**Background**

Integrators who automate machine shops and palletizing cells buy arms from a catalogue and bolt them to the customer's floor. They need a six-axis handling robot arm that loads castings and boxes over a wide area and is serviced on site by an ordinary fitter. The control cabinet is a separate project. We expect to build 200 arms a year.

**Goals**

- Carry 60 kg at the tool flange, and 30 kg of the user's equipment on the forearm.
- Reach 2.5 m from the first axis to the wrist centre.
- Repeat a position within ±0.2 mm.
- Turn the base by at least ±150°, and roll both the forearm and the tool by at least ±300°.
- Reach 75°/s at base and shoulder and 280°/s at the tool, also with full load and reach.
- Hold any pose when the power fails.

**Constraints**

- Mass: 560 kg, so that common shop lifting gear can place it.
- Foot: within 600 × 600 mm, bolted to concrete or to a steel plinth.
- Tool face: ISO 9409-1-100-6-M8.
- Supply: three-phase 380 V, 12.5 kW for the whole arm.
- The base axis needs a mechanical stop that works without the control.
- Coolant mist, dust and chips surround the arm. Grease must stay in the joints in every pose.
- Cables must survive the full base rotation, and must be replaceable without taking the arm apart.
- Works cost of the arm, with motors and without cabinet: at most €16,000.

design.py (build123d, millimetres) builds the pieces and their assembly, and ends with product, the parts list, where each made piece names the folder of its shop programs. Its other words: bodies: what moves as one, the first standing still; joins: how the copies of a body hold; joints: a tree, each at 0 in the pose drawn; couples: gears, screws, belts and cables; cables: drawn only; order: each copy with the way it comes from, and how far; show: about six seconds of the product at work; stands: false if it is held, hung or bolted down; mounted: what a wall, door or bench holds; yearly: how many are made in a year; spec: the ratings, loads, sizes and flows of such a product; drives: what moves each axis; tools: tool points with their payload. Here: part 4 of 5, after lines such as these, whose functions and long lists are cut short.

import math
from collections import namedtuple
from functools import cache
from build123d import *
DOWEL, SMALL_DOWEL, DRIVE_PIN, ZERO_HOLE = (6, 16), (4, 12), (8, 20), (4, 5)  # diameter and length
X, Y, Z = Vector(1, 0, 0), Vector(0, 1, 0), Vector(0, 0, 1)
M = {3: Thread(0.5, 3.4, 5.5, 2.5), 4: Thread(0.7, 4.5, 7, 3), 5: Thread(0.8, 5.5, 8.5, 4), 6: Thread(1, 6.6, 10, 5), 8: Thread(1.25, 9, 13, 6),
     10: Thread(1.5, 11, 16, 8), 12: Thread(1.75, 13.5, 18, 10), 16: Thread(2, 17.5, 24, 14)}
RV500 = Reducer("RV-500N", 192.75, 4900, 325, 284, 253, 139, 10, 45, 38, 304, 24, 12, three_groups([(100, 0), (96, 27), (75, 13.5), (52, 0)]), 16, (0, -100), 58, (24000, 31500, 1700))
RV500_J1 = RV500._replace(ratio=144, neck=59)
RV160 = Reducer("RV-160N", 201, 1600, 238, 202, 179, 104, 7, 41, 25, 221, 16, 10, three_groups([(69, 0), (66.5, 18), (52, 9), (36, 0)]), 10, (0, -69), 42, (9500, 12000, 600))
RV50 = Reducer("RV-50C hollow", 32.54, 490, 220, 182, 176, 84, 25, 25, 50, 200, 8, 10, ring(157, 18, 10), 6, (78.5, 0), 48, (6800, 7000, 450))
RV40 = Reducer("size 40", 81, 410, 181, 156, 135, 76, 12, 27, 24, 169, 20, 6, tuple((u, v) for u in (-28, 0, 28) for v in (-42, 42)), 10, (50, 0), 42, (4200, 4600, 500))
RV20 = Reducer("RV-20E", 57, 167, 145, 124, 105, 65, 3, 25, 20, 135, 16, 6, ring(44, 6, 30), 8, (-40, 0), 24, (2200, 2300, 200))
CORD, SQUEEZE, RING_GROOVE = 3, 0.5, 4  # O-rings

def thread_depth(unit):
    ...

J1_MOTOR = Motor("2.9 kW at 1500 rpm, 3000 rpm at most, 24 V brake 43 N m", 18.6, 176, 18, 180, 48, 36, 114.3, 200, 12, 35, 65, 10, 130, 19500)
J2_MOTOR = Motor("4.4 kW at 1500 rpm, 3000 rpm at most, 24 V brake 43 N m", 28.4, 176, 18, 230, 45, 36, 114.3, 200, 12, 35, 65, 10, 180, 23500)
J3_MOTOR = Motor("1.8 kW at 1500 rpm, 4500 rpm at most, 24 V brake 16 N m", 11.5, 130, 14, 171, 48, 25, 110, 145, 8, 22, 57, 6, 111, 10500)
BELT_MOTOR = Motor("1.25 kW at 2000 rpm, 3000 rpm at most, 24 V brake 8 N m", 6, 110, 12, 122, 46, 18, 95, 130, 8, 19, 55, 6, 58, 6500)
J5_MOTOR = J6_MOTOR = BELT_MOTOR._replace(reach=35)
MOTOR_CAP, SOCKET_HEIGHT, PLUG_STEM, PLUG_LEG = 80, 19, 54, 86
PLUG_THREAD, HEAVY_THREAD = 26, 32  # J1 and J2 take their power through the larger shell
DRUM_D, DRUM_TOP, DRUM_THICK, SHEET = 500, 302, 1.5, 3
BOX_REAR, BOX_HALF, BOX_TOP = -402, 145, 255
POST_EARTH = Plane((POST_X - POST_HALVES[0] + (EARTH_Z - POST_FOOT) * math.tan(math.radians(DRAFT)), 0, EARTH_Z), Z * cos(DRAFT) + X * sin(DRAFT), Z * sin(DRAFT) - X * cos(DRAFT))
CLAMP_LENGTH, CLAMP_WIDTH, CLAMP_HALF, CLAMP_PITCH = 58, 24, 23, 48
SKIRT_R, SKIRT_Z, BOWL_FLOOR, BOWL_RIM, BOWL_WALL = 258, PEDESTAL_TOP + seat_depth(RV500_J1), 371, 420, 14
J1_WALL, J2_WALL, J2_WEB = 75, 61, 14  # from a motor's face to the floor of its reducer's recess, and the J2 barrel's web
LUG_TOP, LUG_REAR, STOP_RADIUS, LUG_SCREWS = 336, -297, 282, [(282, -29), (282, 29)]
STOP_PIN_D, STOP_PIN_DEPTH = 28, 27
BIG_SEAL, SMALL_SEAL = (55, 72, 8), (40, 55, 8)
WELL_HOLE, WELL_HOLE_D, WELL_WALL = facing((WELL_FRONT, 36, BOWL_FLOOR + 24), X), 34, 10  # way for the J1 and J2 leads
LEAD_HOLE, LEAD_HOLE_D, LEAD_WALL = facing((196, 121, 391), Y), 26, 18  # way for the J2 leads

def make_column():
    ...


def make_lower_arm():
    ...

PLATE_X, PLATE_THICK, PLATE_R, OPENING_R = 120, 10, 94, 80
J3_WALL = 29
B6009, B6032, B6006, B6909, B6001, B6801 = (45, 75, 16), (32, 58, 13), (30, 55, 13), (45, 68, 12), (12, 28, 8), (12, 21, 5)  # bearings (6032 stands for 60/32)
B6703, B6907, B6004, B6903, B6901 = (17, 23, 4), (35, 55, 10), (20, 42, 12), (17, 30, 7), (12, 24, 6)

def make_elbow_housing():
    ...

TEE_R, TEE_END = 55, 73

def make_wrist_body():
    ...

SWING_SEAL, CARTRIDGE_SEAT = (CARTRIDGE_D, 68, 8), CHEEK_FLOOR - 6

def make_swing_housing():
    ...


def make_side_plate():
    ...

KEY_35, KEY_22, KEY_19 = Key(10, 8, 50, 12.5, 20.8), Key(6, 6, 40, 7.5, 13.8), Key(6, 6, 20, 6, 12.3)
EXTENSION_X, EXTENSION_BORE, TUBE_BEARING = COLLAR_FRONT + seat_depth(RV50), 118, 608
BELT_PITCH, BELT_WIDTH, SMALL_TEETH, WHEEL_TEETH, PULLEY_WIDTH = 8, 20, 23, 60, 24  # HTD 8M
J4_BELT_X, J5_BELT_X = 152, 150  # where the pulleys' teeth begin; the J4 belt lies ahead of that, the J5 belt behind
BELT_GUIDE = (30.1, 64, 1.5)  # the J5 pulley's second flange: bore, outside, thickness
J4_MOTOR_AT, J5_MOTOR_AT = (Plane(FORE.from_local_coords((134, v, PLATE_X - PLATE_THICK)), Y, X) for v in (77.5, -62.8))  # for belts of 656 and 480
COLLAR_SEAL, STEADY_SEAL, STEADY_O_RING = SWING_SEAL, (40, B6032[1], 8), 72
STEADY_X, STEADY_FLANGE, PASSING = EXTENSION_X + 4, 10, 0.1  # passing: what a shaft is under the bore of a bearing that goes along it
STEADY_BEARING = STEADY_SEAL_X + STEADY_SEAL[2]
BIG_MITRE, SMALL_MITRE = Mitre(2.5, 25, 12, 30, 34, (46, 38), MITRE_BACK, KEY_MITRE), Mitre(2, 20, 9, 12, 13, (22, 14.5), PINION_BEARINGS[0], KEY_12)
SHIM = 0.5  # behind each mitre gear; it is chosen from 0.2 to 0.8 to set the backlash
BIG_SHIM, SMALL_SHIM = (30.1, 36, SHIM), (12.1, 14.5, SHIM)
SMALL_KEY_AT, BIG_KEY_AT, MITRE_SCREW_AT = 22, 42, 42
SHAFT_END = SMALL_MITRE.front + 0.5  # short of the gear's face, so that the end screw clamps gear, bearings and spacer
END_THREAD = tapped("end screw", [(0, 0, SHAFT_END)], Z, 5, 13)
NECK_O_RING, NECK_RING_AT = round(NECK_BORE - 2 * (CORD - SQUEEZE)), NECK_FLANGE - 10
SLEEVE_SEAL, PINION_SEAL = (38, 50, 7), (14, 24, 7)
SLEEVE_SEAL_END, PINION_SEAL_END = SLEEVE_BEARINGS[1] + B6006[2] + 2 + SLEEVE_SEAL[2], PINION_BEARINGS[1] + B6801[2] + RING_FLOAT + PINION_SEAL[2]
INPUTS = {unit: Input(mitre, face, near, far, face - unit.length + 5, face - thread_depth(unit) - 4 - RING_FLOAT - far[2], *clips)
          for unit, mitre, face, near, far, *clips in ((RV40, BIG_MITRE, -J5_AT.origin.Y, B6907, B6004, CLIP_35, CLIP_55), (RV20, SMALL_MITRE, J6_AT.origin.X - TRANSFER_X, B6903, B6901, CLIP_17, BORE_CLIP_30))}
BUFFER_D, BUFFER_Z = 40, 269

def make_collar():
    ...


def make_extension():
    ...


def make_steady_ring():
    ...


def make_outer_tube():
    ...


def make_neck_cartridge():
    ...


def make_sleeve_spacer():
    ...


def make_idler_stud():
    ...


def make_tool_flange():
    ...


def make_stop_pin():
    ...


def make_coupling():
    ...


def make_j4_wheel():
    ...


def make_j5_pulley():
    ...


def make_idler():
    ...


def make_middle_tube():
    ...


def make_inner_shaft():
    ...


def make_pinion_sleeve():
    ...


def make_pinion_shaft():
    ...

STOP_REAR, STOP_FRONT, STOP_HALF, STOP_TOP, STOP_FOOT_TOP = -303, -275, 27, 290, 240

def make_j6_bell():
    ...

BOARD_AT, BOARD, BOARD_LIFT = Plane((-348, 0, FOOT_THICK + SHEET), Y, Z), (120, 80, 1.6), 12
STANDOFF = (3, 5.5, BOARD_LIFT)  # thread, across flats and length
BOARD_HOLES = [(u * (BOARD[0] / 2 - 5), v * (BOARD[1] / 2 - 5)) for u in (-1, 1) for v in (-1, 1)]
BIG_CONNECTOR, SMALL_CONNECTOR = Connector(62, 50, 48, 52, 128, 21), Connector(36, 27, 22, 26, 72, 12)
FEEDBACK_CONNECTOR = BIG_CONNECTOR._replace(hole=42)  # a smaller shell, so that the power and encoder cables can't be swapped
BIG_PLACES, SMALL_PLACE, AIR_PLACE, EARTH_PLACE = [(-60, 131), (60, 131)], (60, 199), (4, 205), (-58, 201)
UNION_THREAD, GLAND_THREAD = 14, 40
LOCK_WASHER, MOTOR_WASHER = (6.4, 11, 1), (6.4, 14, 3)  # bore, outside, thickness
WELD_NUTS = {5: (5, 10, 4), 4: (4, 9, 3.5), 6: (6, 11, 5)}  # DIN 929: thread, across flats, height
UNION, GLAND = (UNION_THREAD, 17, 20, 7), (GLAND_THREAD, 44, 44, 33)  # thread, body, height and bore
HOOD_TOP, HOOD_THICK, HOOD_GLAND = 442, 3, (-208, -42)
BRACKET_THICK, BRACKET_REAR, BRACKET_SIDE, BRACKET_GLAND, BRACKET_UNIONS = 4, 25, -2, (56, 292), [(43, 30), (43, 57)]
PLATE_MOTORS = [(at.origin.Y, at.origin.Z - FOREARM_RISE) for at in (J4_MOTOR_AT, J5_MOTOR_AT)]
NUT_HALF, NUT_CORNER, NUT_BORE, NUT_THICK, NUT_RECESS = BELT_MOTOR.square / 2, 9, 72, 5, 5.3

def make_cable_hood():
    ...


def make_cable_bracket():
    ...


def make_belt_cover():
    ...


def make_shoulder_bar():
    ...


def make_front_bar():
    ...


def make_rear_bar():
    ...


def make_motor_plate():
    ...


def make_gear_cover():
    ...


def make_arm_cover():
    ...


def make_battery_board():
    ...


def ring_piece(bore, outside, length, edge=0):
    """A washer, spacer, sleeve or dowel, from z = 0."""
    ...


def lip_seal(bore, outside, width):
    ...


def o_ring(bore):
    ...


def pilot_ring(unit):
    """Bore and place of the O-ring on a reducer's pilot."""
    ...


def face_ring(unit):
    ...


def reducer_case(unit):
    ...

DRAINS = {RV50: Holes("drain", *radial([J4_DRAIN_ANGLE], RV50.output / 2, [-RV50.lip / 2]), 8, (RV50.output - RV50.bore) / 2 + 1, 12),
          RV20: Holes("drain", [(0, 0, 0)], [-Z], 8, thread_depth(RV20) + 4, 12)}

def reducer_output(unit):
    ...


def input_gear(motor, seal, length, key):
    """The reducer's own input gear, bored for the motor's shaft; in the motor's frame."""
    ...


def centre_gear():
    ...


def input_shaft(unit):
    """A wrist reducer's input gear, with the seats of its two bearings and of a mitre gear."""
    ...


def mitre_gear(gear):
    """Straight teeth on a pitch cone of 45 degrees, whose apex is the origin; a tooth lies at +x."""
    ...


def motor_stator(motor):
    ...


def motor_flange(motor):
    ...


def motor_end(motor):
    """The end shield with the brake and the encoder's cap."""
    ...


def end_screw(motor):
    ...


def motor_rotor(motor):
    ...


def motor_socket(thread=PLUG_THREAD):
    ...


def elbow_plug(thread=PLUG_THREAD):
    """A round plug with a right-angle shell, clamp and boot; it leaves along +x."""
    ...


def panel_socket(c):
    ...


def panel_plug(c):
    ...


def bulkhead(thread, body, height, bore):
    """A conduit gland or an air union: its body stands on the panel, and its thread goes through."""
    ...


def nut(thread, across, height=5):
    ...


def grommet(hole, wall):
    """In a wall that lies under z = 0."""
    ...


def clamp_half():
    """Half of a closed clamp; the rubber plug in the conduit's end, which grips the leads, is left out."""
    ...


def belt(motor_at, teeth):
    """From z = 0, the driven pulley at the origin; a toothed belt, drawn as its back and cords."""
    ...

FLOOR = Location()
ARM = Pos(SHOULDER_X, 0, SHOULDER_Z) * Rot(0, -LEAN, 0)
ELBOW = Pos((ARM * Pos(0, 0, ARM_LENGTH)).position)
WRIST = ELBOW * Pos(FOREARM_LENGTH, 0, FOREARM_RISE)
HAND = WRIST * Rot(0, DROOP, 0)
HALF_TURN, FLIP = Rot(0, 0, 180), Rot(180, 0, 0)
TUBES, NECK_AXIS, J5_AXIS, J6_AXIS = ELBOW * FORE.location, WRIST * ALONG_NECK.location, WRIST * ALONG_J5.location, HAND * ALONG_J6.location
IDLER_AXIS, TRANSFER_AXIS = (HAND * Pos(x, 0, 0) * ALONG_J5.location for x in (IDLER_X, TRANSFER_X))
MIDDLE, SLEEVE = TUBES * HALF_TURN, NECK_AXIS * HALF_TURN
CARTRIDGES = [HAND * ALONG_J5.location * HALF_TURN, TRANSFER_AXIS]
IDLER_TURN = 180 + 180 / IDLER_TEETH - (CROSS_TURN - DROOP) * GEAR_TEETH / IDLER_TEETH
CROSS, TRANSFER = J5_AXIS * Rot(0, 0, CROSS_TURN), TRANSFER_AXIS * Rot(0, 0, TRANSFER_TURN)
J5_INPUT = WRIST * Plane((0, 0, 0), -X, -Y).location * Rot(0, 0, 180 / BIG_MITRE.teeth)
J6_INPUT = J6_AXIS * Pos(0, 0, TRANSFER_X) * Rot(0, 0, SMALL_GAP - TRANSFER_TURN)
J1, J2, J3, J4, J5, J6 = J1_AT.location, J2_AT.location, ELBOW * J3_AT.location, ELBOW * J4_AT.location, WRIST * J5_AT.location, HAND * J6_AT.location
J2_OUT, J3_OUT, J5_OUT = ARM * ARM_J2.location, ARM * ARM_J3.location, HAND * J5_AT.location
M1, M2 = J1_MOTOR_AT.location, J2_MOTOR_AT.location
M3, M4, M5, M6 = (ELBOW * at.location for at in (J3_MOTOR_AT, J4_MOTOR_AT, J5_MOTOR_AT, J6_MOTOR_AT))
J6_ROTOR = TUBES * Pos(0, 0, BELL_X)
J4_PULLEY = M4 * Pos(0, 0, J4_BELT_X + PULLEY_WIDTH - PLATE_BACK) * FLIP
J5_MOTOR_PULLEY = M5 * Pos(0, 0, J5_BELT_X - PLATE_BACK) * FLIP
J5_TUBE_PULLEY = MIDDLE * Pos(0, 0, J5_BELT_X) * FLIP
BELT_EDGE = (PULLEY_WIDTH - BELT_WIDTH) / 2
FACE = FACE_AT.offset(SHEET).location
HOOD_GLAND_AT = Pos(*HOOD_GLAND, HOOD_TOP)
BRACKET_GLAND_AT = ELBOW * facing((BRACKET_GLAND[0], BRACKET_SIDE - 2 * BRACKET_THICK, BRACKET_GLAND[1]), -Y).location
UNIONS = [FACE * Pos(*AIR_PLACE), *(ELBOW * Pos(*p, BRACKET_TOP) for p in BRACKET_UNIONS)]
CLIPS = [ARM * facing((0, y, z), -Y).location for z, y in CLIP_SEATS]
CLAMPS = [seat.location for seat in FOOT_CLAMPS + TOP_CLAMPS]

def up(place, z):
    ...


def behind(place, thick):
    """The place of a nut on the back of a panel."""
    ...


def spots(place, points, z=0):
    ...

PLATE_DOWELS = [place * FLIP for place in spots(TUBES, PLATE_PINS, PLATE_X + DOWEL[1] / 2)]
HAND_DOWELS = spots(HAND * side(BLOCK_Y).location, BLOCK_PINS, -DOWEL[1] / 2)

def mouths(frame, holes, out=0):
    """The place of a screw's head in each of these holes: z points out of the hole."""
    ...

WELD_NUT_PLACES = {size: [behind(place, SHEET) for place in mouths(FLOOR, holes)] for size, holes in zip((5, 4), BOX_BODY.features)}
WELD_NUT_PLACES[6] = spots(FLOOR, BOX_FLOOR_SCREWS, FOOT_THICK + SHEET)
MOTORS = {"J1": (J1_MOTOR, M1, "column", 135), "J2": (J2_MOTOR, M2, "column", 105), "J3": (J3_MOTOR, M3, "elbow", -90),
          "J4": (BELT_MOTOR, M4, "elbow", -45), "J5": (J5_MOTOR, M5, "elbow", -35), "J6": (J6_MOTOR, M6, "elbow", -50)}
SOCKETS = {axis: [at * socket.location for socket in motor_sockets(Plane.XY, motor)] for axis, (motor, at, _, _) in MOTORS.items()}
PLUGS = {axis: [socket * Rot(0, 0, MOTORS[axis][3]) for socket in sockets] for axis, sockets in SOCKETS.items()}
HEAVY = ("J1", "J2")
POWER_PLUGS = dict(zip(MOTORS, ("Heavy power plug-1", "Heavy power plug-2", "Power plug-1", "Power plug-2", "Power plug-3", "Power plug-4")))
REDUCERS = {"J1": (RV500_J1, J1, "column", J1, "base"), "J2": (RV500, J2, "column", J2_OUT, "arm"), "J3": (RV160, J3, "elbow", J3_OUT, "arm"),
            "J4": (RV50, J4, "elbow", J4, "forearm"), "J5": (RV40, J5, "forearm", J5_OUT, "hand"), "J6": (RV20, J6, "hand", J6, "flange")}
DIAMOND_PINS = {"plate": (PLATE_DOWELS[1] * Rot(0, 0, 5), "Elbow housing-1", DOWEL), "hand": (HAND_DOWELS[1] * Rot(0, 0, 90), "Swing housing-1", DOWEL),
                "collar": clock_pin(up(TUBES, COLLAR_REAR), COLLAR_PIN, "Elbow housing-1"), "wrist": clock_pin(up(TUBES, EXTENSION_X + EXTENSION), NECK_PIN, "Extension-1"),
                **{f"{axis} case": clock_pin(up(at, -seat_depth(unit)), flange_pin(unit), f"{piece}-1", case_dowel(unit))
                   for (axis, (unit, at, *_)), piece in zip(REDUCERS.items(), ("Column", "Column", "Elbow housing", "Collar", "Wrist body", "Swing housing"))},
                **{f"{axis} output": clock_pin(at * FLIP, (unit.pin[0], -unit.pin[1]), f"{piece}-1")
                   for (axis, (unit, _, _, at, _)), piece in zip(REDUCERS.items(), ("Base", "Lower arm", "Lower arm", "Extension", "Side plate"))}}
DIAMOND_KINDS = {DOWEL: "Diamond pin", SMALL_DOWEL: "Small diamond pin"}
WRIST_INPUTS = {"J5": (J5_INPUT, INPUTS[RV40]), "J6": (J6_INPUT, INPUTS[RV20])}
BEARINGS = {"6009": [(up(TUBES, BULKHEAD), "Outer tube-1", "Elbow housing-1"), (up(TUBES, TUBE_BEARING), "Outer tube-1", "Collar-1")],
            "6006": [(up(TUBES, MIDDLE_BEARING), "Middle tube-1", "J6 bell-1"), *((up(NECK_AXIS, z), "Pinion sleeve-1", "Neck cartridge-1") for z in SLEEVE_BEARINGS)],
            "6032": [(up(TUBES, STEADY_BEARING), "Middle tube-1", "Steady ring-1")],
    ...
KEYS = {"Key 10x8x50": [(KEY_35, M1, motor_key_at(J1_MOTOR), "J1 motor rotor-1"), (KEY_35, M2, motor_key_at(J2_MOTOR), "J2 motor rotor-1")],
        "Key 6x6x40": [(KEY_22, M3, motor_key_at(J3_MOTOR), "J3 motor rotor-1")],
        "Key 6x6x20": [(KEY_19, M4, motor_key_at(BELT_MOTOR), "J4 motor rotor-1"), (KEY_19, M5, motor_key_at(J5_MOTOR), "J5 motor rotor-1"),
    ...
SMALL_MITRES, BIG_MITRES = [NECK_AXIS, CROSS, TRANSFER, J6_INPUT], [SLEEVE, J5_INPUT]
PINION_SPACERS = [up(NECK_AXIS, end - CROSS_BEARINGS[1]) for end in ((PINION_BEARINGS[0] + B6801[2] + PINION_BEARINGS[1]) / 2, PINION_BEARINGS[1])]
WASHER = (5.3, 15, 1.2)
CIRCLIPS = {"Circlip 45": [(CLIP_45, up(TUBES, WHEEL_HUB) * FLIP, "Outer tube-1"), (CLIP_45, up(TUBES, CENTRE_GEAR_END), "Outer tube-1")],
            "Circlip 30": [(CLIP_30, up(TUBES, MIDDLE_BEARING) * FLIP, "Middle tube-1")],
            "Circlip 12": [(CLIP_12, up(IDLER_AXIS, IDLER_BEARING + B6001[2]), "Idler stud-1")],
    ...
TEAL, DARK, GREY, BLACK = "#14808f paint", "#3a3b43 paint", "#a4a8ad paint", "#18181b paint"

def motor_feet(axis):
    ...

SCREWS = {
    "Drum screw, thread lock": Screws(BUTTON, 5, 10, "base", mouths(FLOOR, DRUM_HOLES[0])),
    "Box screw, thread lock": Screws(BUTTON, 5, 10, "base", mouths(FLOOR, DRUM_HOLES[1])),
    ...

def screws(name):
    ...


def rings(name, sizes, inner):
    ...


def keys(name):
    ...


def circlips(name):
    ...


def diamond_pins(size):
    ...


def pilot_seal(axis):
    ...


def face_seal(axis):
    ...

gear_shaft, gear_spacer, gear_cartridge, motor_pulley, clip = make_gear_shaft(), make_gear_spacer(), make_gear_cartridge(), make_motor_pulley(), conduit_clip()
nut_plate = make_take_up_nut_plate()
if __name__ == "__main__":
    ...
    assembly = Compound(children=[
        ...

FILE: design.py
        up(BOARD_AT.location, BOARD_LIFT) * make_battery_board(),  # Battery board-1
        *[place * nut(*STANDOFF) for place in spots(BOARD_AT.location, BOARD_HOLES)],  # Standoff
        FACE * Pos(*BIG_PLACES[0]) * panel_socket(BIG_CONNECTOR),  # Main socket-1
        FACE * Pos(*BIG_PLACES[0]) * panel_plug(BIG_CONNECTOR),  # Main plug-1
        FACE * Pos(*BIG_PLACES[1]) * panel_socket(FEEDBACK_CONNECTOR),  # Feedback socket-1
        FACE * Pos(*BIG_PLACES[1]) * panel_plug(FEEDBACK_CONNECTOR),  # Feedback plug-1
        FACE * Pos(*SMALL_PLACE) * panel_socket(SMALL_CONNECTOR),  # User socket-1
        FACE * Pos(*SMALL_PLACE) * panel_plug(SMALL_CONNECTOR),  # User plug-1
        *[place * ring_piece(*LOCK_WASHER) for place in (FACE * Pos(*EARTH_PLACE), POST_EARTH.location)],  # Earth lock washer
        behind(FACE * Pos(*EARTH_PLACE), SHEET) * nut(6, 10, 5.2),  # Earth nut-1
        *[place * nut(*WELD_NUTS[5]) for place in WELD_NUT_PLACES[5]],  # Weld nut M5
        *[place * nut(*WELD_NUTS[4]) for place in WELD_NUT_PLACES[4]],  # Weld nut M4
        *[place * nut(*WELD_NUTS[6]) for place in WELD_NUT_PLACES[6]],  # Weld nut M6
        *[place * bulkhead(*UNION) for place in UNIONS[:2]],  # Air union
        UNIONS[2] * bulkhead(*UNION),  # Signal socket-1
        *[behind(place, thick) * nut(UNION_THREAD, 19) for place, thick in zip(UNIONS, (SHEET, BRACKET_THICK, BRACKET_THICK))],  # Union nut
        FLOOR * make_column(),  # Column-1
        Pos(STOP_RADIUS, 0, 0) * make_stop_pin(),  # Stop pin-1
        Pos(STOP_RADIUS, 0, BUFFER_Z) * ring_piece(STOP_PIN_D, BUFFER_D, SKIRT_Z - BUFFER_Z, 1),  # Buffer-1
        FLOOR * make_cable_hood(),  # Cable hood-1
        FLOOR * make_shoulder_bar(),  # Shoulder bar-1
        *[place * bulkhead(*GLAND) for place in (HOOD_GLAND_AT, BRACKET_GLAND_AT)],  # Conduit gland
        *[place * nut(GLAND_THREAD, 46) for place in (behind(HOOD_GLAND_AT, HOOD_THICK), behind(BRACKET_GLAND_AT, BRACKET_THICK))],  # Gland nut
        ARM * make_lower_arm(),  # Lower arm-1
        ARM * make_arm_cover(),  # Arm cover-1
        *[place * clip for place in CLIPS],  # Conduit clip
        *[place * clamp_half() for at in CLAMPS for place in (at, up(at, 2 * CLAMP_HALF) * FLIP)],  # Loop clamp half
        WELL_HOLE.location * grommet(WELL_HOLE_D, WELL_WALL),  # Well grommet-1
        LEAD_HOLE.location * grommet(LEAD_HOLE_D, LEAD_WALL),  # Lead grommet-1
        ELBOW * make_elbow_housing(),  # Elbow housing-1
        TUBES * make_motor_plate(),  # Motor plate-1
        *[place * nut_plate for place in spots(TUBES, PLATE_MOTORS, PLATE_X - NUT_RECESS)],  # Take-up nut plate
        TUBES * make_j6_bell(),  # J6 bell-1
        TUBES * make_collar(),  # Collar-1
        ELBOW * make_belt_cover(),  # Belt cover-1
        ELBOW * make_front_bar(),  # Front bar-1
        ELBOW * make_rear_bar(),  # Rear bar-1
        ELBOW * make_cable_bracket(),  # Cable bracket-1
        TUBES * make_outer_tube(),  # Outer tube-1
        MIDDLE * make_middle_tube(),  # Middle tube-1
        TUBES * make_inner_shaft(),  # Inner shaft-1
        TUBES * make_coupling(),  # Coupling-1
        TUBES * make_j4_wheel(),  # J4 wheel-1
        J5_TUBE_PULLEY * make_j5_pulley(),  # J5 pulley-1
        up(TUBES, J5_BELT_X) * ring_piece(*BELT_GUIDE),  # Pulley flange-1
        J4_PULLEY * motor_pulley,  # Motor pulley-1
        J5_MOTOR_PULLEY * motor_pulley,  # Motor pulley-2
        up(TUBES, J4_BELT_X + BELT_EDGE) * belt(J4_MOTOR_AT, WHEEL_TEETH),  # J4 belt-1
        up(TUBES, J5_BELT_X - PULLEY_WIDTH + BELT_EDGE) * belt(J5_MOTOR_AT, SMALL_TEETH),  # J5 belt-1
        *[place * ring_piece(*MOTOR_WASHER) for place in motor_feet("J4") + motor_feet("J5")],  # Motor washer
        TUBES * make_extension(),  # Extension-1
        TUBES * make_steady_ring(),  # Steady ring-1
        up(TUBES, STEADY_X + (CORD - SQUEEZE) / 2) * o_ring(STEADY_O_RING),  # Steady O-ring-1
        up(NECK_AXIS, NECK_RING_AT) * o_ring(NECK_O_RING),  # Neck O-ring-1
        WRIST * make_wrist_body(),  # Wrist body-1
        NECK_AXIS * make_neck_cartridge(),  # Neck cartridge-1
        SLEEVE * make_pinion_sleeve(),  # Pinion sleeve-1
        SLEEVE * make_sleeve_spacer(),  # Sleeve spacer-1
        NECK_AXIS * make_pinion_shaft(),  # Pinion shaft-1
        *[place * gear_cartridge for place in CARTRIDGES],  # Gear cartridge
        *[place * gear_shaft for place in (CROSS, TRANSFER)],  # Gear shaft
        *[place * gear_spacer for place in (CROSS, TRANSFER, *PINION_SPACERS)],  # Gear spacer
        IDLER_AXIS * make_idler_stud(),  # Idler stud-1
        IDLER_AXIS * Rot(0, 0, IDLER_TURN) * make_idler(),  # Idler-1
        *[place * mitre_gear(BIG_MITRE) for place in BIG_MITRES],  # J5 mitre gear
        *[up(place, BIG_MITRE.back - SHIM) * ring_piece(*BIG_SHIM) for place in BIG_MITRES],  # J5 gear shim
        *[up(place, SMALL_MITRE.back - SHIM) * ring_piece(*SMALL_SHIM) for place in SMALL_MITRES],  # J6 gear shim
        *[place * mitre_gear(SMALL_MITRE) for place in SMALL_MITRES],  # J6 mitre gear
        *[up(place, SMALL_MITRE.front - WASHER[2]) * ring_piece(*WASHER) for place in SMALL_MITRES],  # Mitre gear washer
        HAND * make_swing_housing(),  # Swing housing-1
        HAND * make_side_plate(),  # Side plate-1
        HAND * make_gear_cover(),  # Gear cover-1
        J6_AXIS * make_tool_flange(),  # Tool flange-1
        *[place * ring_piece(0, *DOWEL, 0.6) for place in (PLATE_DOWELS[0], HAND_DOWELS[0])],  # Dowel
        *diamond_pins(DOWEL),  # Diamond pin
        *diamond_pins(SMALL_DOWEL),  # Small diamond pin
        J6 * Pos(*RV20.pin, -DRIVE_PIN[1] / 2) * ring_piece(0, *DRIVE_PIN, 0.8),  # Drive pin-1
        J1 * reducer_case(RV500_J1),  # J1 reducer case-1
        J1 * reducer_output(RV500_J1),  # J1 reducer output-1
        M1 * input_gear(J1_MOTOR, BIG_SEAL, 204, KEY_35),  # J1 reducer input-1
        J2 * reducer_case(RV500),  # J2 reducer case-1
        J2_OUT * reducer_output(RV500),  # J2 reducer output-1
        M2 * input_gear(J2_MOTOR, BIG_SEAL, 190, KEY_35),  # J2 reducer input-1
        J3 * reducer_case(RV160),  # J3 reducer case-1
        J3_OUT * reducer_output(RV160),  # J3 reducer output-1
        M3 * input_gear(J3_MOTOR, SMALL_SEAL, 100, KEY_22),  # J3 reducer input-1
        J4 * reducer_case(RV50),  # J4 reducer case-1
        J4 * reducer_output(RV50),  # J4 reducer output-1
        TUBES * centre_gear(),  # J4 reducer input-1
        J5 * reducer_case(RV40),  # J5 reducer case-1
        J5_OUT * reducer_output(RV40),  # J5 reducer output-1
        J5_INPUT * input_shaft(RV40),  # J5 reducer input-1
        J6 * reducer_case(RV20),  # J6 reducer case-1
        J6 * reducer_output(RV20),  # J6 reducer output-1
        J6_INPUT * input_shaft(RV20),  # J6 reducer input-1
        M1 * motor_flange(J1_MOTOR),  # J1 motor flange-1
        M1 * motor_stator(J1_MOTOR),  # J1 motor stator-1
        M1 * motor_end(J1_MOTOR),  # J1 motor brake and encoder-1
        SOCKETS["J1"][0] * motor_socket(HEAVY_THREAD),  # J1 motor power socket-1
        SOCKETS["J1"][1] * motor_socket(),  # J1 motor socket-1
        M1 * motor_rotor(J1_MOTOR),  # J1 motor rotor-1
        M2 * motor_flange(J2_MOTOR),  # J2 motor flange-1
        M2 * motor_stator(J2_MOTOR),  # J2 motor stator-1
        M2 * motor_end(J2_MOTOR),  # J2 motor brake and encoder-1
        SOCKETS["J2"][0] * motor_socket(HEAVY_THREAD),  # J2 motor power socket-1
        SOCKETS["J2"][1] * motor_socket(),  # J2 motor socket-1
        M2 * motor_rotor(J2_MOTOR),  # J2 motor rotor-1
        M3 * motor_flange(J3_MOTOR),  # J3 motor flange-1
        M3 * motor_stator(J3_MOTOR),  # J3 motor stator-1
        M3 * motor_end(J3_MOTOR),  # J3 motor brake and encoder-1
        *[place * motor_socket() for place in SOCKETS["J3"]],  # J3 motor socket
        M3 * motor_rotor(J3_MOTOR),  # J3 motor rotor-1
        M4 * motor_flange(BELT_MOTOR),  # J4 motor flange-1
        M4 * motor_stator(BELT_MOTOR),  # J4 motor stator-1
        M4 * motor_end(BELT_MOTOR),  # J4 motor brake and encoder-1
        *[place * motor_socket() for place in SOCKETS["J4"]],  # J4 motor socket
        M4 * motor_rotor(BELT_MOTOR),  # J4 motor rotor-1
        M5 * motor_flange(J5_MOTOR),  # J5 motor flange-1
        M5 * motor_stator(J5_MOTOR),  # J5 motor stator-1
        M5 * motor_end(J5_MOTOR),  # J5 motor brake and encoder-1
        *[place * motor_socket() for place in SOCKETS["J5"]],  # J5 motor socket
        M5 * motor_rotor(J5_MOTOR),  # J5 motor rotor-1
        M6 * motor_flange(J6_MOTOR),  # J6 motor flange-1
        M6 * motor_stator(J6_MOTOR),  # J6 motor stator-1
        M6 * motor_end(J6_MOTOR),  # J6 motor brake and encoder-1
        *[place * motor_socket() for place in SOCKETS["J6"]],  # J6 motor socket
        J6_ROTOR * motor_rotor(J6_MOTOR),  # J6 motor rotor-1
        *[PLUGS[axis][0] * elbow_plug(HEAVY_THREAD) for axis in HEAVY],  # Heavy power plug
        *[PLUGS[axis][0] * elbow_plug() for axis in PLUGS if axis not in HEAVY],  # Power plug
        *[encoder * elbow_plug() for _, encoder in PLUGS.values()],  # Encoder plug
        pilot_seal("J1"),  # J1 pilot O-ring-1
        pilot_seal("J2"),  # J2 pilot O-ring-1
        pilot_seal("J3"),  # J3 pilot O-ring-1
        pilot_seal("J4"),  # J4 pilot O-ring-1
        pilot_seal("J5"),  # J5 pilot O-ring-1
        pilot_seal("J6"),  # J6 pilot O-ring-1
        face_seal("J1"),  # J1 face O-ring-1
        face_seal("J2"),  # J2 face O-ring-1
        face_seal("J3"),  # J3 face O-ring-1

        *[up(at, wall - 20) * lip_seal(*BIG_SEAL) for at, wall in ((M1, J1_WALL), (M2, J2_WALL))],  # Lip seal 55
        up(M3, J3_WALL - 20) * lip_seal(*SMALL_SEAL),  # Lip seal 40-1
        *[place * lip_seal(*SWING_SEAL) for place in (up(J5_AXIS, TEE_END) * FLIP, up(TUBES, TUBE_BEARING - COLLAR_SEAL[2]))],  # Lip seal 50
        up(TUBES, STEADY_BEARING) * FLIP * lip_seal(*STEADY_SEAL),  # Steady seal-1
        up(NECK_AXIS, SLEEVE_SEAL_END) * FLIP * lip_seal(*SLEEVE_SEAL),  # Sleeve seal-1
        up(NECK_AXIS, PINION_SEAL_END) * FLIP * lip_seal(*PINION_SEAL),  # Pinion seal-1
        *rings("6009", B6009, True),  # Bearing 6009 inner ring
        *rings("6009", B6009, False),  # Bearing 6009 outer ring
        *rings("6006", B6006, True),  # Bearing 6006 inner ring
        *rings("6006", B6006, False),  # Bearing 6006 outer ring
        *rings("6032", B6032, True),  # Bearing 6032 inner ring
        *rings("6032", B6032, False),  # Bearing 6032 outer ring
        *rings("6801", B6801, True),  # Bearing 6801 inner ring
        *rings("6801", B6801, False),  # Bearing 6801 outer ring
        *rings("6001", B6001, True),  # Bearing 6001 inner ring
        *rings("6001", B6001, False),  # Bearing 6001 outer ring
        *rings("6909", B6909, True),  # Bearing 6909 inner ring
        *rings("6909", B6909, False),  # Bearing 6909 outer ring
        *rings("6703", B6703, True),  # Bearing 6703 inner ring
        *rings("6703", B6703, False),  # Bearing 6703 outer ring
        *rings("6907", B6907, True),  # Bearing 6907 inner ring
        *rings("6907", B6907, False),  # Bearing 6907 outer ring
        *rings("6004", B6004, True),  # Bearing 6004 inner ring
        *rings("6004", B6004, False),  # Bearing 6004 outer ring
        *rings("6903", B6903, True),  # Bearing 6903 inner ring
        *rings("6903", B6903, False),  # Bearing 6903 outer ring
        *rings("6901", B6901, True),  # Bearing 6901 inner ring
        *rings("6901", B6901, False),  # Bearing 6901 outer ring
        *keys("Key 10x8x50"),  # Key 10x8x50
        *keys("Key 6x6x40"),  # Key 6x6x40
        *keys("Key 6x6x20"),  # Key 6x6x20
        *keys("Key 8x5x25"),  # Key 8x5x25
        *keys("Key 5x5x25"),  # Key 5x5x25
        *keys("Key 5x5x14"),  # Key 5x5x14
        *keys("Key 4x4x14"),  # Key 4x4x14
        *circlips("Circlip 45"),  # Circlip 45
        *circlips("Circlip 30"),  # Circlip 30
        *circlips("Circlip 12"),  # Circlip 12
        *circlips("Circlip 35"),  # Circlip 35
        *circlips("Circlip 17"),  # Circlip 17
        *circlips("Snap ring 17"),  # Snap ring 17
        *circlips("Bore circlip 30"),  # Bore circlip 30
        *circlips("Bore circlip 75"),  # Bore circlip 75
        *circlips("Bore circlip 55"),  # Bore circlip 55
        *circlips("Bore circlip 28"),  # Bore circlip 28
        *screws("Drum screw, thread lock"),  # Drum screw, thread lock
        *screws("Box screw, thread lock"),  # Box screw, thread lock
        *screws("Box floor screw, thread lock"),  # Box floor screw, thread lock
        *screws("Stop block screw, thread lock"),  # Stop block screw, thread lock
        *screws("Blanking screw, thread lock"),  # Blanking screw, thread lock
        *screws("Foot clamp screw, thread lock"),  # Foot clamp screw, thread lock
        *screws("J1 drain plug"),  # J1 drain plug
        *screws("Base earth screw"),  # Base earth screw
        *screws("Board screw, thread lock"),  # Board screw, thread lock
        *screws("Standoff screw, thread lock"),  # Standoff screw, thread lock
        *screws("Face plate screw, thread lock"),  # Face plate screw, thread lock
        *screws("Connector screw"),  # Connector screw
        *screws("Earth screw"),  # Earth screw
        *screws("J1 output screw"),  # J1 output screw
        *screws("J1 case screw"),  # J1 case screw
        *screws("J2 case screw"),  # J2 case screw
        *screws("J1 motor screw"),  # J1 motor screw
        *screws("J2 motor screw"),  # J2 motor screw
        *screws("J1 gear screw, thread lock"),  # J1 gear screw, thread lock
        *screws("J2 gear screw, thread lock"),  # J2 gear screw, thread lock
        *screws("Column grease plug"),  # Column grease plug
        *screws("Hood screw, thread lock"),  # Hood screw, thread lock
        *screws("Column clamp screw, thread lock"),  # Column clamp screw, thread lock
        *screws("Shoulder bar screw, thread lock"),  # Shoulder bar screw, thread lock
        *screws("J2 output screw"),  # J2 output screw
        *screws("J3 output screw"),  # J3 output screw
        *screws("Arm grease plug"),  # Arm grease plug
        *screws("Clip screw, thread lock"),  # Clip screw, thread lock
        *screws("Arm cover screw, thread lock"),  # Arm cover screw, thread lock
        *screws("J3 case screw"),  # J3 case screw
        *screws("J3 motor screw"),  # J3 motor screw
        *screws("J3 gear screw, thread lock"),  # J3 gear screw, thread lock
        *screws("Elbow grease plug"),  # Elbow grease plug
        *screws("Collar screw"),  # Collar screw
        *screws("J4 case screw"),  # J4 case screw
        *screws("Motor plate screw"),  # Motor plate screw
        *screws("Bell screw, thread lock"),  # Bell screw, thread lock
        *screws("Belt cover screw, thread lock"),  # Belt cover screw, thread lock
        *screws("J4 motor screw"),  # J4 motor screw
        *screws("J5 motor screw"),  # J5 motor screw
        *screws("J6 motor screw"),  # J6 motor screw
        *screws("J4 pulley set screw, thread lock"),  # J4 pulley set screw, thread lock
        *screws("J5 pulley set screw, thread lock"),  # J5 pulley set screw, thread lock
        *screws("Wheel set screw, thread lock"),  # Wheel set screw, thread lock
        *screws("Tube pulley set screw, thread lock"),  # Tube pulley set screw, thread lock
        *screws("Coupling set screw, thread lock"),  # Coupling set screw, thread lock
        *screws("Bar screw, thread lock"),  # Bar screw, thread lock
        *screws("Bracket screw, thread lock"),  # Bracket screw, thread lock
        *screws("J4 output screw"),  # J4 output screw
        *screws("J4 drain plug"),  # J4 drain plug
        *screws("J6 drain plug"),  # J6 drain plug
        *screws("Wrist screw"),  # Wrist screw
        *screws("Neck cartridge screw"),  # Neck cartridge screw
        *screws("J5 case screw"),  # J5 case screw
        *screws("Wrist grease plug"),  # Wrist grease plug
        *screws("Hand grease plug"),  # Hand grease plug
        *screws("Sleeve gear set screw, thread lock"),  # Sleeve gear set screw, thread lock
        *screws("J5 gear set screw, thread lock"),  # J5 gear set screw, thread lock
        *screws("Mitre gear screw, thread lock"),  # Mitre gear screw, thread lock
        *screws("Gear cartridge screw"),  # Gear cartridge screw
        *screws("Gear cover screw, thread lock"),  # Gear cover screw, thread lock
        *screws("J5 output screw"),  # J5 output screw
        *screws("Side plate screw"),  # Side plate screw
        *screws("J6 case screw"),  # J6 case screw
        *screws("J6 output screw, thread lock"),  # J6 output screw, thread lock
    ])


# ---- The product
def every(name, count=None):
    count = count or len(SCREWS[name].places)
    return [f"{name}-{k + 1}" for k in range(count)]


def one(*names):
    return [name if name.rpartition("-")[2].isdigit() else f"{name}-1" for name in names]


def point(place, *local):
    return [round(v, 3) for v in (place * Pos(*local or (0, 0, 0))).position]


def way(place, axis=Z):
    return [round(v, 6) for v in (place * Pos(axis)).position - place.position]


def made(name, material, finish):
    return {name: {"folder": name.lower().replace(" ", "_").replace("-", "_"), "material": material, "finish": finish}}


def bought(name, what, material, finish, grams, **more):
    return {name: {"bought": what, "material": material, "finish": finish, "grams": grams, **more}}


def thread(male, d, pitch, z0, z1, u=0, v=0):
    return {"male": male, "d": d, "pitch": pitch, "from": [u, v, z0], "to": [u, v, z1]}


IRON, CAST_ALUMINIUM, ALUMINIUM, SHEET_ALUMINIUM = "ductile iron", "aluminium A356", "aluminium 6061-T6", "aluminium 5052-H32"
MILD, C45, ALLOY, CASE_STEEL = "mild steel S235", "steel C45", "alloy steel 42CrMo4", "case-hardening steel 16MnCr5"
MADE = [(IRON, TEAL, ["Base", "Column", "Lower arm"]), (CAST_ALUMINIUM, TEAL, ["Elbow housing", "Wrist body", "Swing housing", "Side plate"]),
        (ALUMINIUM, TEAL, ["Collar", "Extension"]), (ALUMINIUM, BLACK, ["J6 bell"]), (ALUMINIUM, "aluminium", ["Neck cartridge", "Steady ring", "J4 wheel", "J5 pulley", "Motor pulley"]),
        (SHEET_ALUMINIUM, TEAL, ["Gear cover"]), (MILD, TEAL, ["Box body", "Box roof", "Face plate", "Cable hood", "Cable bracket", "Arm cover", "Belt cover"]),
        (MILD, DARK, ["Drum", "Drum band", "Motor plate"]), (MILD, "zinc steel", ["Take-up nut plate"]), (C45, TEAL, ["Stop block"]), (MILD, GREY, ["Shoulder bar", "Front bar", "Rear bar"]), (C45, "blackened steel", ["Tool flange", "Stop pin"]),
        (C45, "steel", ["Coupling", "Sleeve spacer", "Gear spacer", "Gear cartridge", "Idler stud"]),
        (ALLOY, "steel", ["Outer tube", "Middle tube", "Inner shaft", "Pinion sleeve", "Pinion shaft"]), (CASE_STEEL, "steel", ["Gear shaft", "Idler"]), ("FR4", "green plastic", ["Battery board"])]
PLUG_GREY = "#55575f paint"


def motor_pieces(axis):
    motor = MOTORS[axis][0]
    what, grams = f"{axis} AC servo motor {motor.square} frame, 380 V, {motor.torque} N m, {motor.rating}, absolute encoder, thermal protector", motor.grams - 120
    end = [thread(False, end_screw(motor), M[end_screw(motor)].pitch, motor.reach, motor.reach - 22)] * (motor.shaft > 19)
    return (bought(f"{axis} motor flange", what, "aluminium", PLUG_GREY, round(0.08 * grams)) | bought(f"{axis} motor stator", what, "steel", BLACK, round(0.52 * grams))
            | bought(f"{axis} motor brake and encoder", what, "aluminium", PLUG_GREY, round(0.15 * grams))
            | bought(f"{axis} motor socket", what, "zinc", PLUG_GREY, 60, threads=[thread(True, PLUG_THREAD, 1, SOCKET_HEIGHT + 12, SOCKET_HEIGHT)])
            | (bought(f"{axis} motor power socket", what, "zinc", PLUG_GREY, 60, threads=[thread(True, HEAVY_THREAD, 1, SOCKET_HEIGHT + 12, SOCKET_HEIGHT)]) if axis in HEAVY else {})
            | bought(f"{axis} motor rotor", what, "steel", "steel", round(0.25 * grams), threads=end))


def reducer_pieces(axis):
    unit = REDUCERS[axis][0]
    what = f"{axis} cycloidal reducer {unit.name}, {unit.ratio}:1, {unit.torque} N m, with main bearings and output seal" + ", bored for two input bearings" * (unit in INPUTS)
    taps = [thread(False, unit.tap, M[unit.tap].pitch, 0, -thread_depth(unit), u, v) for u, v in unit.holes]
    if unit in DRAINS:
        drain = DRAINS[unit]
        mouth = mouths(FLOOR, drain)[0]
        taps.append({**thread(False, drain.d, M[drain.d].pitch, 0, 0), "from": point(mouth), "to": point(mouth, 0, 0, -drain.tap)})
    end = [thread(False, 5, M[5].pitch, SHAFT_END, SHAFT_END + END_THREAD.tap)] * (unit is RV20)
    seal = pilot_ring(unit)[0]
    return (bought(f"{axis} reducer case", what, "steel", TEAL if axis > "J3" else GREY, unit.grams[0]) | bought(f"{axis} reducer output", what, "steel", PLUG_GREY, unit.grams[1], threads=taps)
            | bought(f"{axis} reducer input", what, "steel", "steel", unit.grams[2], threads=end) | {f"{axis} pilot O-ring": {"bought": f"ORING {seal:g}x{CORD}"}}
            | ({f"{axis} face O-ring": {"bought": f"ORING {face_ring(unit)}x{CORD}"}} if axis <= "J3" else {}))


def connector_pieces(name, c, poles, grams):
    return (bought(f"{name} socket", f"flange socket, keyed, {poles}", "aluminium", "aluminium", grams, threads=[thread(True, c.hole, 1.5, 18, 8)])
            | bought(f"{name} plug", f"straight plug with cable clamp, keyed, {poles}", "aluminium", "aluminium", 2 * grams, threads=[thread(False, c.hole, 1.5, 8, 18)]))


def all_pieces():
    kinds = [made(name, material, finish) for material, finish, names in MADE for name in names]
    kinds += [motor_pieces(axis) | reducer_pieces(axis) for axis in MOTORS]
    kinds += [{name: {"bought": f"{s.standard} M{s.size}x{s.length}", "finish": s.finish}} for name, s in SCREWS.items()]
    kinds += [{f"Bearing {name} {ring_} ring": {"bought": f"BEARING {name}"}} for name in ("6801", "6001", "6004", "6903", "6901") for ring_ in ("inner", "outer")]
    kinds += [bought(f"Bearing {name} {ring_} ring", f"ball bearing {name.replace('6032', '60/32')}-2RS", "steel", "steel", grams // 2)
              for name, grams in (("6009", 240), ("6032", 130), ("6006", 120), ("6909", 130), ("6703", 4)) for ring_ in ("inner", "outer")]
    kinds += [bought(f"Bearing 6907 {ring_} ring", "ball bearing 6907", "steel", "steel", 37) for ring_ in ("inner", "outer")]
    kinds += [{name: {"bought": f"parallel key DIN 6885 {name[4:]}", "material": "steel", "finish": "steel"}} for name in KEYS]
    kinds += [{name: {"bought": f"{'snap ring SW' if 'Snap' in name else 'circlip DIN 472' if 'Bore' in name else 'circlip DIN 471'} {name[-2:]}", "material": "spring steel", "finish": "blackened steel", "flexible": True}}
              for name in CIRCLIPS]
    kinds += [bought(name, "radial shaft seal {}x{}x{}".format(*sizes), "rubber NBR", "black rubber", 20)
              for name, sizes in (("Lip seal 55", BIG_SEAL), ("Lip seal 40", SMALL_SEAL), ("Lip seal 50", SWING_SEAL), ("Steady seal", STEADY_SEAL), ("Sleeve seal", SLEEVE_SEAL), ("Pinion seal", PINION_SEAL))]
    kinds += [bought(f"Weld nut M{size}", f"hexagon weld nut DIN 929 M{size}", "steel", "steel", size / 2.5, threads=[thread(False, size, M[size].pitch, 0, high)]) for size, _, high in WELD_NUTS.values()]
    kinds += [bought(f"{name} grommet", f"cable grommet for a hole of {hole} in a wall of {wall}", "rubber CR", "black rubber", 6)
              for name, hole, wall in (("Well", WELL_HOLE_D, WELL_WALL), ("Lead", LEAD_HOLE_D, LEAD_WALL))]
    kinds += [bought(f"{axis} gear shim", f"shim ring {bore:.0f}x{outside}x{thick}", "steel", "steel", grams) for axis, (bore, outside, thick), grams in (("J5", BIG_SHIM, 1.2), ("J6", SMALL_SHIM, 0.2))]
    kinds += [bought(f"{name} plug", f"right-angle motor plug, keyed, {poles}", "zinc", PLUG_GREY, 160, threads=[thread(False, d, 1, SOCKET_HEIGHT, SOCKET_HEIGHT + 13)])
              for name, poles, d in (("Heavy power", "4 poles 46 A and 2 poles 13 A", HEAVY_THREAD), ("Power", "6 poles 30 A", PLUG_THREAD), ("Encoder", "9 poles", PLUG_THREAD))]
    kinds += [connector_pieces("Main", BIG_CONNECTOR, "26 poles, 7 of 46 A, 3 of 23 A and 16 of 13 A", 150), connector_pieces("Feedback", FEEDBACK_CONNECTOR, "48 poles 5 A", 150),
              connector_pieces("User", SMALL_CONNECTOR, "12 poles 5 A", 30),
              bought("Air union", "bulkhead push-in union for 6 mm hose", "brass", "chrome", 30, threads=[thread(True, UNION_THREAD, 1, 0, -12)]),
              bought("Signal socket", "bulkhead socket M12, keyed, 8 poles 2 A", "brass", "chrome", 30, threads=[thread(True, UNION_THREAD, 1, 0, -12)]),
              bought("Union nut", "lock nut M14x1", "brass", "chrome", 6, threads=[thread(False, UNION_THREAD, 1, 0, 5)]),
              bought("Conduit gland", "conduit gland M40x1.5", "brass", "chrome", 140, threads=[thread(True, GLAND_THREAD, 1.5, 0, -12)]),
              bought("Gland nut", "lock nut M40x1.5", "brass", "chrome", 25, threads=[thread(False, GLAND_THREAD, 1.5, 0, 5)]),
              bought("Conduit clip", "conduit clip 38", "PA6", "black plastic", 12), bought("Buffer", "polyurethane buffer sleeve 40x28x36", "TPU", "#b5ad86 plastic", 28),
              bought("Loop clamp half", "half of a two-screw clamp for 38 mm conduit", "aluminium", "aluminium", 38),
              bought("J4 belt", "toothed belt HTD 656-8M-20", "rubber CR", "black rubber", 70), bought("J5 belt", "toothed belt HTD 480-8M-20", "rubber CR", "black rubber", 50),
              bought("J5 mitre gear", "mitre gear, module 2.5, 25 teeth, case-hardened and ground", CASE_STEEL, "steel", 230, threads=[{**thread(False, 5, M[5].pitch, 0, 0), "from": [0, 23, MITRE_SCREW_AT], "to": [0, 15, MITRE_SCREW_AT]}]),
              bought("J6 mitre gear", "mitre gear, module 2, 20 teeth, case-hardened and ground", CASE_STEEL, "steel", 80),
              bought("Mitre gear washer", "washer DIN 9021 M5", "steel", "zinc steel", 1.5),
              bought("Motor washer", "hardened washer {}x{}x{}".format(*MOTOR_WASHER), "steel", "blackened steel", 3),
              bought("Pulley flange", "guide flange for a toothed pulley, {:.0f}x{}x{}".format(*BELT_GUIDE), "steel", "zinc steel", 30),
              bought("Standoff", f"hexagon spacer M3x{STANDOFF[2]}, tapped through", "steel", "zinc steel", 2, threads=[thread(False, 3, M[3].pitch, 0, STANDOFF[2])]),
              {"Steady O-ring": {"bought": f"ORING {STEADY_O_RING}x{CORD}"}, "Neck O-ring": {"bought": f"ORING {NECK_O_RING}x{CORD}"}, "Earth nut": {"bought": "ISO4032 M6", "finish": "zinc steel"}},
              {"Drive pin": {"bought": "ISO2338 {}x{}".format(*DRIVE_PIN)}, "Dowel": {"bought": "ISO2338 {}x{}".format(*DOWEL)}},
              bought("Earth lock washer", "serrated lock washer DIN 6798 A M6", "spring steel", "zinc steel", 0.4)]
    kinds += [bought(DIAMOND_KINDS[size], "diamond dowel pin {}x{}, hardened and ground, shank s6".format(*size), "steel", "steel", grams) for size, grams in ((DOWEL, 3), (SMALL_DOWEL, 1))]
    return {name: piece for kind in kinds for name, piece in kind.items()}


def motor_case(axis):
    return one(f"{axis} motor flange", f"{axis} motor stator", f"{axis} motor brake and encoder", f"{axis} motor socket", f"{axis} motor power socket" if axis in HEAVY else f"{axis} motor socket-2")


def diamond(name):
    size = DIAMOND_PINS[name][2]
    alike = [key for key, (_, _, its_size) in DIAMOND_PINS.items() if its_size == size]
    return f"{DIAMOND_KINDS[size]}-{alike.index(name) + 1}"


def bearing(name, k):
    return [f"Bearing {name} inner ring-{k}", f"Bearing {name} outer ring-{k}"]


def mitre_set(k):
    return [f"J6 mitre gear-{k}", f"J6 gear shim-{k}", f"Mitre gear washer-{k}", f"Mitre gear screw, thread lock-{k}"]


def all_bodies():
    bodies = {
        "base": one("Base"),
        "column": one("Column", "Stop pin", "Buffer", "Cable hood", "Shoulder bar", "Conduit gland-1", "Gland nut-1", "Lip seal 55-1", "Lip seal 55-2",
                      "Well grommet", "Lead grommet") + every("Loop clamp half", 8)[4:],
        "arm": one("Lower arm", "Arm cover", "Conduit clip-1", "Conduit clip-2"),
        "elbow": one("Elbow housing", "Motor plate", "J6 bell", "Collar", "Front bar", "Rear bar", "Cable bracket", "Conduit gland-2", "Gland nut-2", "Air union-2", "Signal socket-1", "Union nut-2", "Union nut-3",
                     "Dowel-1", "Belt cover", "Lip seal 40", "Lip seal 50-2", "J4 belt", "J5 belt") + every("Motor washer", 8) + every("Take-up nut plate", 2),
        "forearm": one("Extension", "Steady ring", "Steady O-ring", "Steady seal", "Wrist body", "Neck cartridge", "Neck O-ring", "Sleeve seal", "Lip seal 50-1"),
        "hand": one("Swing housing", "Side plate", "Gear cover", "Gear cartridge-1", "Gear cartridge-2", "Idler stud", "Dowel-2"),
        "flange": one("Tool flange", "Drive pin"),
        **{f"{axis} rotor": one(f"{axis} motor rotor", f"{axis} reducer input") for axis in ("J1", "J2", "J3")},
        "J4 rotor": one("J4 motor rotor", "Motor pulley-1"),
        "J4 tube": one("Outer tube", "J4 wheel", "J4 reducer input"),
        "J5 rotor": one("J5 motor rotor", "Motor pulley-2"),
        "J5 tube": one("Middle tube", "J5 pulley", "Pulley flange", "Pinion sleeve", "Pinion seal", "Sleeve spacer", "J5 mitre gear-1", "J5 gear shim-1"),
        "J5 input": one("J5 reducer input", "J5 mitre gear-2", "J5 gear shim-2"),
        "J6 rotor": one("J6 motor rotor", "Coupling", "Inner shaft", "Pinion shaft", "Gear spacer-3", "Gear spacer-4") + mitre_set(1),
        "cross shaft": one("Gear shaft-1", "Gear spacer-1") + mitre_set(2),
        "idler": one("Idler"),
        "transfer shaft": one("Gear shaft-2", "Gear spacer-2") + mitre_set(3),
        "J6 input": one("J6 reducer input") + mitre_set(4),
    }
    for k, (axis, (_, _, link, _)) in enumerate(MOTORS.items()):
        bodies[link] += motor_case(axis) + [POWER_PLUGS[axis], f"Encoder plug-{k + 1}"]
    for axis, (_, _, case_link, _, output_link) in REDUCERS.items():
        bodies[case_link] += one(f"{axis} reducer case", f"{axis} pilot O-ring")
        bodies[output_link] += one(f"{axis} reducer output") + one(f"{axis} face O-ring") * (axis <= "J3")
    for name, kind in SCREWS.items():
        if kind.link:
            bodies[kind.link] += every(name)
    carrier = {copy: body for body, copies in bodies.items() for copy in copies}
    for name, (_, piece, _) in DIAMOND_PINS.items():
        bodies[carrier[piece]].append(diamond(name))
    for name, places in BEARINGS.items():
        for k, (_, *seats) in enumerate(places):
            for ring_, seat in zip(bearing(name, k + 1), seats):
                bodies[carrier[seat]].append(ring_)
    for name, places in (KEYS | CIRCLIPS).items():
        for k, (*_, seat) in enumerate(places):
            bodies[carrier[seat]].append(f"{name}-{k + 1}")
    return bodies


def all_joins():
    pressed = [("Lip seal 55-1", "Column"), ("Lip seal 55-2", "Column"), ("Lip seal 40", "Elbow housing"), ("Lip seal 50-1", "Wrist body"), ("Lip seal 50-2", "Collar"), ("Steady seal", "Steady ring"),
               ("Sleeve seal", "Neck cartridge"), ("Pinion seal", "Pinion sleeve"), ("Idler stud", "Swing housing"), ("Stop pin", "Column"), ("Drive pin", "Tool flange"),
               ("Dowel-1", "Elbow housing"), ("Dowel-2", "Swing housing"), *((diamond(name), piece) for name, (_, piece, _) in DIAMOND_PINS.items())]
    pressed += [pair for name, places in BEARINGS.items() for k, (_, *seats) in enumerate(places) for pair in zip(bearing(name, k + 1), seats)]
    pressed.remove((bearing("6703", 1)[1], "Middle tube-1"))  # it slides along the honed bore
    pressed.remove((bearing("6032", 1)[0], "Middle tube-1"))  # the tube slides in it as the forearm warms
    welded = [("Box roof", "Box body"), ("Drum band", "Box roof"), *((copy, "Box body") for size, places in WELD_NUT_PLACES.items() for copy in every(f"Weld nut M{size}", len(places)))]
    return [[*one(*pair), how] for how, pairs in (("weld", welded), ("press", pressed)) for pair in pairs]


def hinge(name, on_, moves, place, axis=Z, limits=None):
    return {"name": name, "type": "hinge", "on": on_, "moves": moves, "at": point(place), "axis": way(place, axis), **({"range": limits} if limits else {})}


def couple(follows, drive, ratio, follower, driver, **more):
    return {"follows": follows, "drive": drive, "ratio": ratio, "between": one(follower, driver), **more}


def drive(axis, speed, efficiency, belt_ratio=1, **more):
    """Rated is what the motor gives through its gearing, or what the reducer bears if that is less; both take 2.5 times as much to speed up."""
    motor, unit = MOTORS[axis][0], REDUCERS[axis][0]
    rated = round(min(motor.torque * belt_ratio * unit.ratio * efficiency, unit.torque))
    return {"joint": axis, "by": one(f"{axis} motor stator", f"{axis} motor rotor"), "rated": rated, "peak": round(2.5 * rated), "speed": speed, "brake": True, **more}


# ---- Order of assembly
def put(names, place=FLOOR, axis=Z, travel=60, **more):
    """These copies come from that axis of that place."""
    return [{"put": one(*names) if isinstance(names, list) else [names] if names[0] == "@" else one(names), "from": way(place, axis), "travel": travel, **more}]


def first(*names):
    return [{"put": one(*names)}]


def group(name, steps):
    return [{"group": name, "steps": steps}]


def fasten(name, only=None, travel=None):
    """One step for each direction that these screws have."""
    kind, steps = SCREWS[name], {}
    for k, place in enumerate(kind.places):
        if only is None or k + 1 in only:
            steps.setdefault(tuple(way(place)), []).append(f"{name}-{k + 1}")
    return [{"put": names, "from": list(axis), "travel": travel or kind.length + 2} for axis, names in steps.items()]


def fasten_behind_flange(name):
    """Each of these screws comes from the side of the forearm, and then along it."""
    kind = SCREWS[name]
    aside = [Vector(0, *tuple(place.position - TUBES.position)[1:]) for place in kind.places]
    return [{"put": [copy], "path": [[v * (kind.length + 2) for v in way(place)], [round(v, 3) for v in out]]} for copy, place, out in zip(every(name), kind.places, aside)]


def key_in(name, k):
    return put(f"{name}-{k}", KEYS[name][k - 1][1], X, 10)


def clip_in(name, k=1, travel=25):
    return put(f"{name}-{k}", CIRCLIPS[name][k - 1][1], Z, travel)


def pin_in(*names):
    return [step for name in names for step in put(diamond(name), DIAMOND_PINS[name][0], Z, 15)]


def clamps_on(*numbers):
    return [step for k in numbers for half in (2 * k - 1, 2 * k) for step in put(f"Loop clamp half-{half}", CLAMPS[k - 1], Z, 50)]


def each(name, places, travel, start=1):
    """Copies that come one by one, each along the z of its place."""
    return [step for k, place in enumerate(places, start) for step in put(f"{name}-{k}", place, Z, travel)]


def small_mitre_on(k):
    at = SMALL_MITRES[k - 1]
    return put(f"J6 gear shim-{k}", at, -Z, 25) + key_in("Key 4x4x14", k) + put(f"J6 mitre gear-{k}", at, -Z, 25) + put(f"Mitre gear washer-{k}", at, -Z, 10) + fasten("Mitre gear screw, thread lock", [k])


def reducer_on_bench(axis):
    """The reducer as it is bought, with its O-rings."""
    at = REDUCERS[axis][1]
    return first(f"{axis} reducer case", f"{axis} reducer output") + put(f"{axis} pilot O-ring", at, -Z, 50) + put(f"{axis} face O-ring", at, Z, 10) * (axis <= "J3")


def input_in(axis, near, far, clip, *bore_clip):
    """A wrist reducer's input shaft goes in with both its bearings."""
    at = WRIST_INPUTS[axis][0]
    return (group(f"{axis} input", first(f"{axis} reducer input") + put(bearing(near, 1), at, -Z, 60) + clip_in(clip) + put(bearing(far, 1), at, Z, 20))
            + put(f"@{axis} input", at, -Z, 60) + clip_in(*bore_clip))


def reducer_in(axis):
    return pin_in(f"{axis} case") + put(f"@{axis} reducer", REDUCERS[axis][1], Z, 110) + fasten(f"{axis} case screw")


def motor_on_bench(axis, key, k):
    return first(*motor_case(axis), f"{axis} motor rotor") + key_in(key, k)


def main_motor(axis, key, k, seal):
    at = MOTORS[axis][1]
    return (put(seal, at, -Z, 90) + group(f"{axis} motor", motor_on_bench(axis, key, k) + put(f"{axis} reducer input", at, Z, 70) + fasten(f"{axis} gear screw, thread lock"))
            + put(f"@{axis} motor", at, -Z, 320) + fasten(f"{axis} motor screw"))


def belt_motor(axis, k):
    at = MOTORS[axis][1]
    return group(f"{axis} motor", motor_on_bench(axis, "Key 6x6x20", k) + put(f"Motor pulley-{k}", at, Z, 60) + fasten(f"{axis} pulley set screw, thread lock"))


def belt_motor_on(axis, k):
    """On the motor plate, with its screws started in the nut plate, and slid inboard."""
    return (put(f"Take-up nut plate-{k}", TUBES, Z, 20) + put(f"@{axis} motor", MOTORS[axis][1], -Z, 80)
            + put(every("Motor washer", 4 * k)[-4:], TUBES, -Z, 30) + fasten(f"{axis} motor screw"))


def cartridge(k):
    """A gear shaft in two bearings, with its mitre gear."""
    return group(f"cartridge {k}", first(f"Gear cartridge-{k}") + put(bearing("6001", 2 * k), J5_AXIS, -Z, 70) + put(f"Gear shaft-{k}", J5_AXIS, Z, 90) + put(f"Gear spacer-{k}", J5_AXIS, -Z, 80)
                 + put(bearing("6001", 2 * k - 1), J5_AXIS, -Z, 35) + clip_in("Bore circlip 28", k) + small_mitre_on(k + 1))


def fitting(body, lock_nut, place):
    return put(body, place, Z, 20) + put(lock_nut, place, -Z, 12)


BOX = (group("board", first("Battery board") + put(every("Standoff", 4), FLOOR, -Z, 15) + fasten("Board screw, thread lock"))
       + group("box", first("Box body") + [step for size, places in WELD_NUT_PLACES.items() for step in each(f"Weld nut M{size}", places, 8)] + put("Box roof", travel=20) + put("Drum band", travel=20)
               + [{"put": ["@board"], "path": [[0, 0, 20], [-110, 0, 0]]}] + fasten("Standoff screw, thread lock"))
       + group("face plate", first("Face plate") + put(["Main socket", "Feedback socket", "User socket"], FACE, Z, 25) + fasten("Connector screw") + fitting("Air union-1", "Union nut-1", FACE)
               + put("Earth lock washer-1", FACE, Z, 10) + fasten("Earth screw") + put("Earth nut", FACE, -Z, 12)))
# The base stands on trestles, so that the screws of the box's floor and of the J1 output go in from below. The box is lowered over the stop block.
BASE_STEPS = (first("Base") + pin_in("J1 output") + fasten("J1 drain plug") + put("Stop block", travel=20) + fasten("Stop block screw, thread lock")
              + clamps_on(1, 2) + fasten("Foot clamp screw, thread lock") + put("Earth lock washer-2", POST_EARTH.location, Z, 10) + fasten("Base earth screw")
              + [{"put": ["@box"], "path": [[0, 0, STOP_TOP - BOX_TOP + 2 * SHEET], [-200, 0, 0]]}] + fasten("Box floor screw, thread lock") + fasten("Blanking screw, thread lock")
              + put("Drum", travel=280) + fasten("Drum screw, thread lock") + fasten("Box screw, thread lock"))
# The loops are clamped under the column while it hangs over the base. The leads are drawn in with their crimped contacts bare, and get their shells afterwards.
COLUMN_STEPS = (group("J1 reducer", reducer_on_bench("J1")) + group("stop", first("Stop pin") + put("Buffer", travel=70))
                + group("column", first("Column") + reducer_in("J1") + put("@stop", FLOOR, -Z, 30) + fasten("Column grease plug")
                        + clamps_on(3, 4) + fasten("Column clamp screw, thread lock") + put("Well grommet", WELL_HOLE.location, Z, 15) + put("Lead grommet", LEAD_HOLE.location, Z, 26))
                + put("@column", travel=100) + fasten("J1 output screw")
                + put("@face plate", FACE, Z, 30) + fasten("Face plate screw, thread lock") + put(["Main plug", "Feedback plug", "User plug"], FACE, Z, 20)
                + group("hood", first("Cable hood") + fitting("Conduit gland-1", "Gland nut-1", FLOOR)) + put("@hood", travel=50) + fasten("Hood screw, thread lock")
                + main_motor("J1", "Key 10x8x50", 1, "Lip seal 55-1") + group("J2 reducer", reducer_on_bench("J2")) + reducer_in("J2") + main_motor("J2", "Key 10x8x50", 2, "Lip seal 55-2")
                + put("Shoulder bar", travel=20) + fasten("Shoulder bar screw, thread lock"))
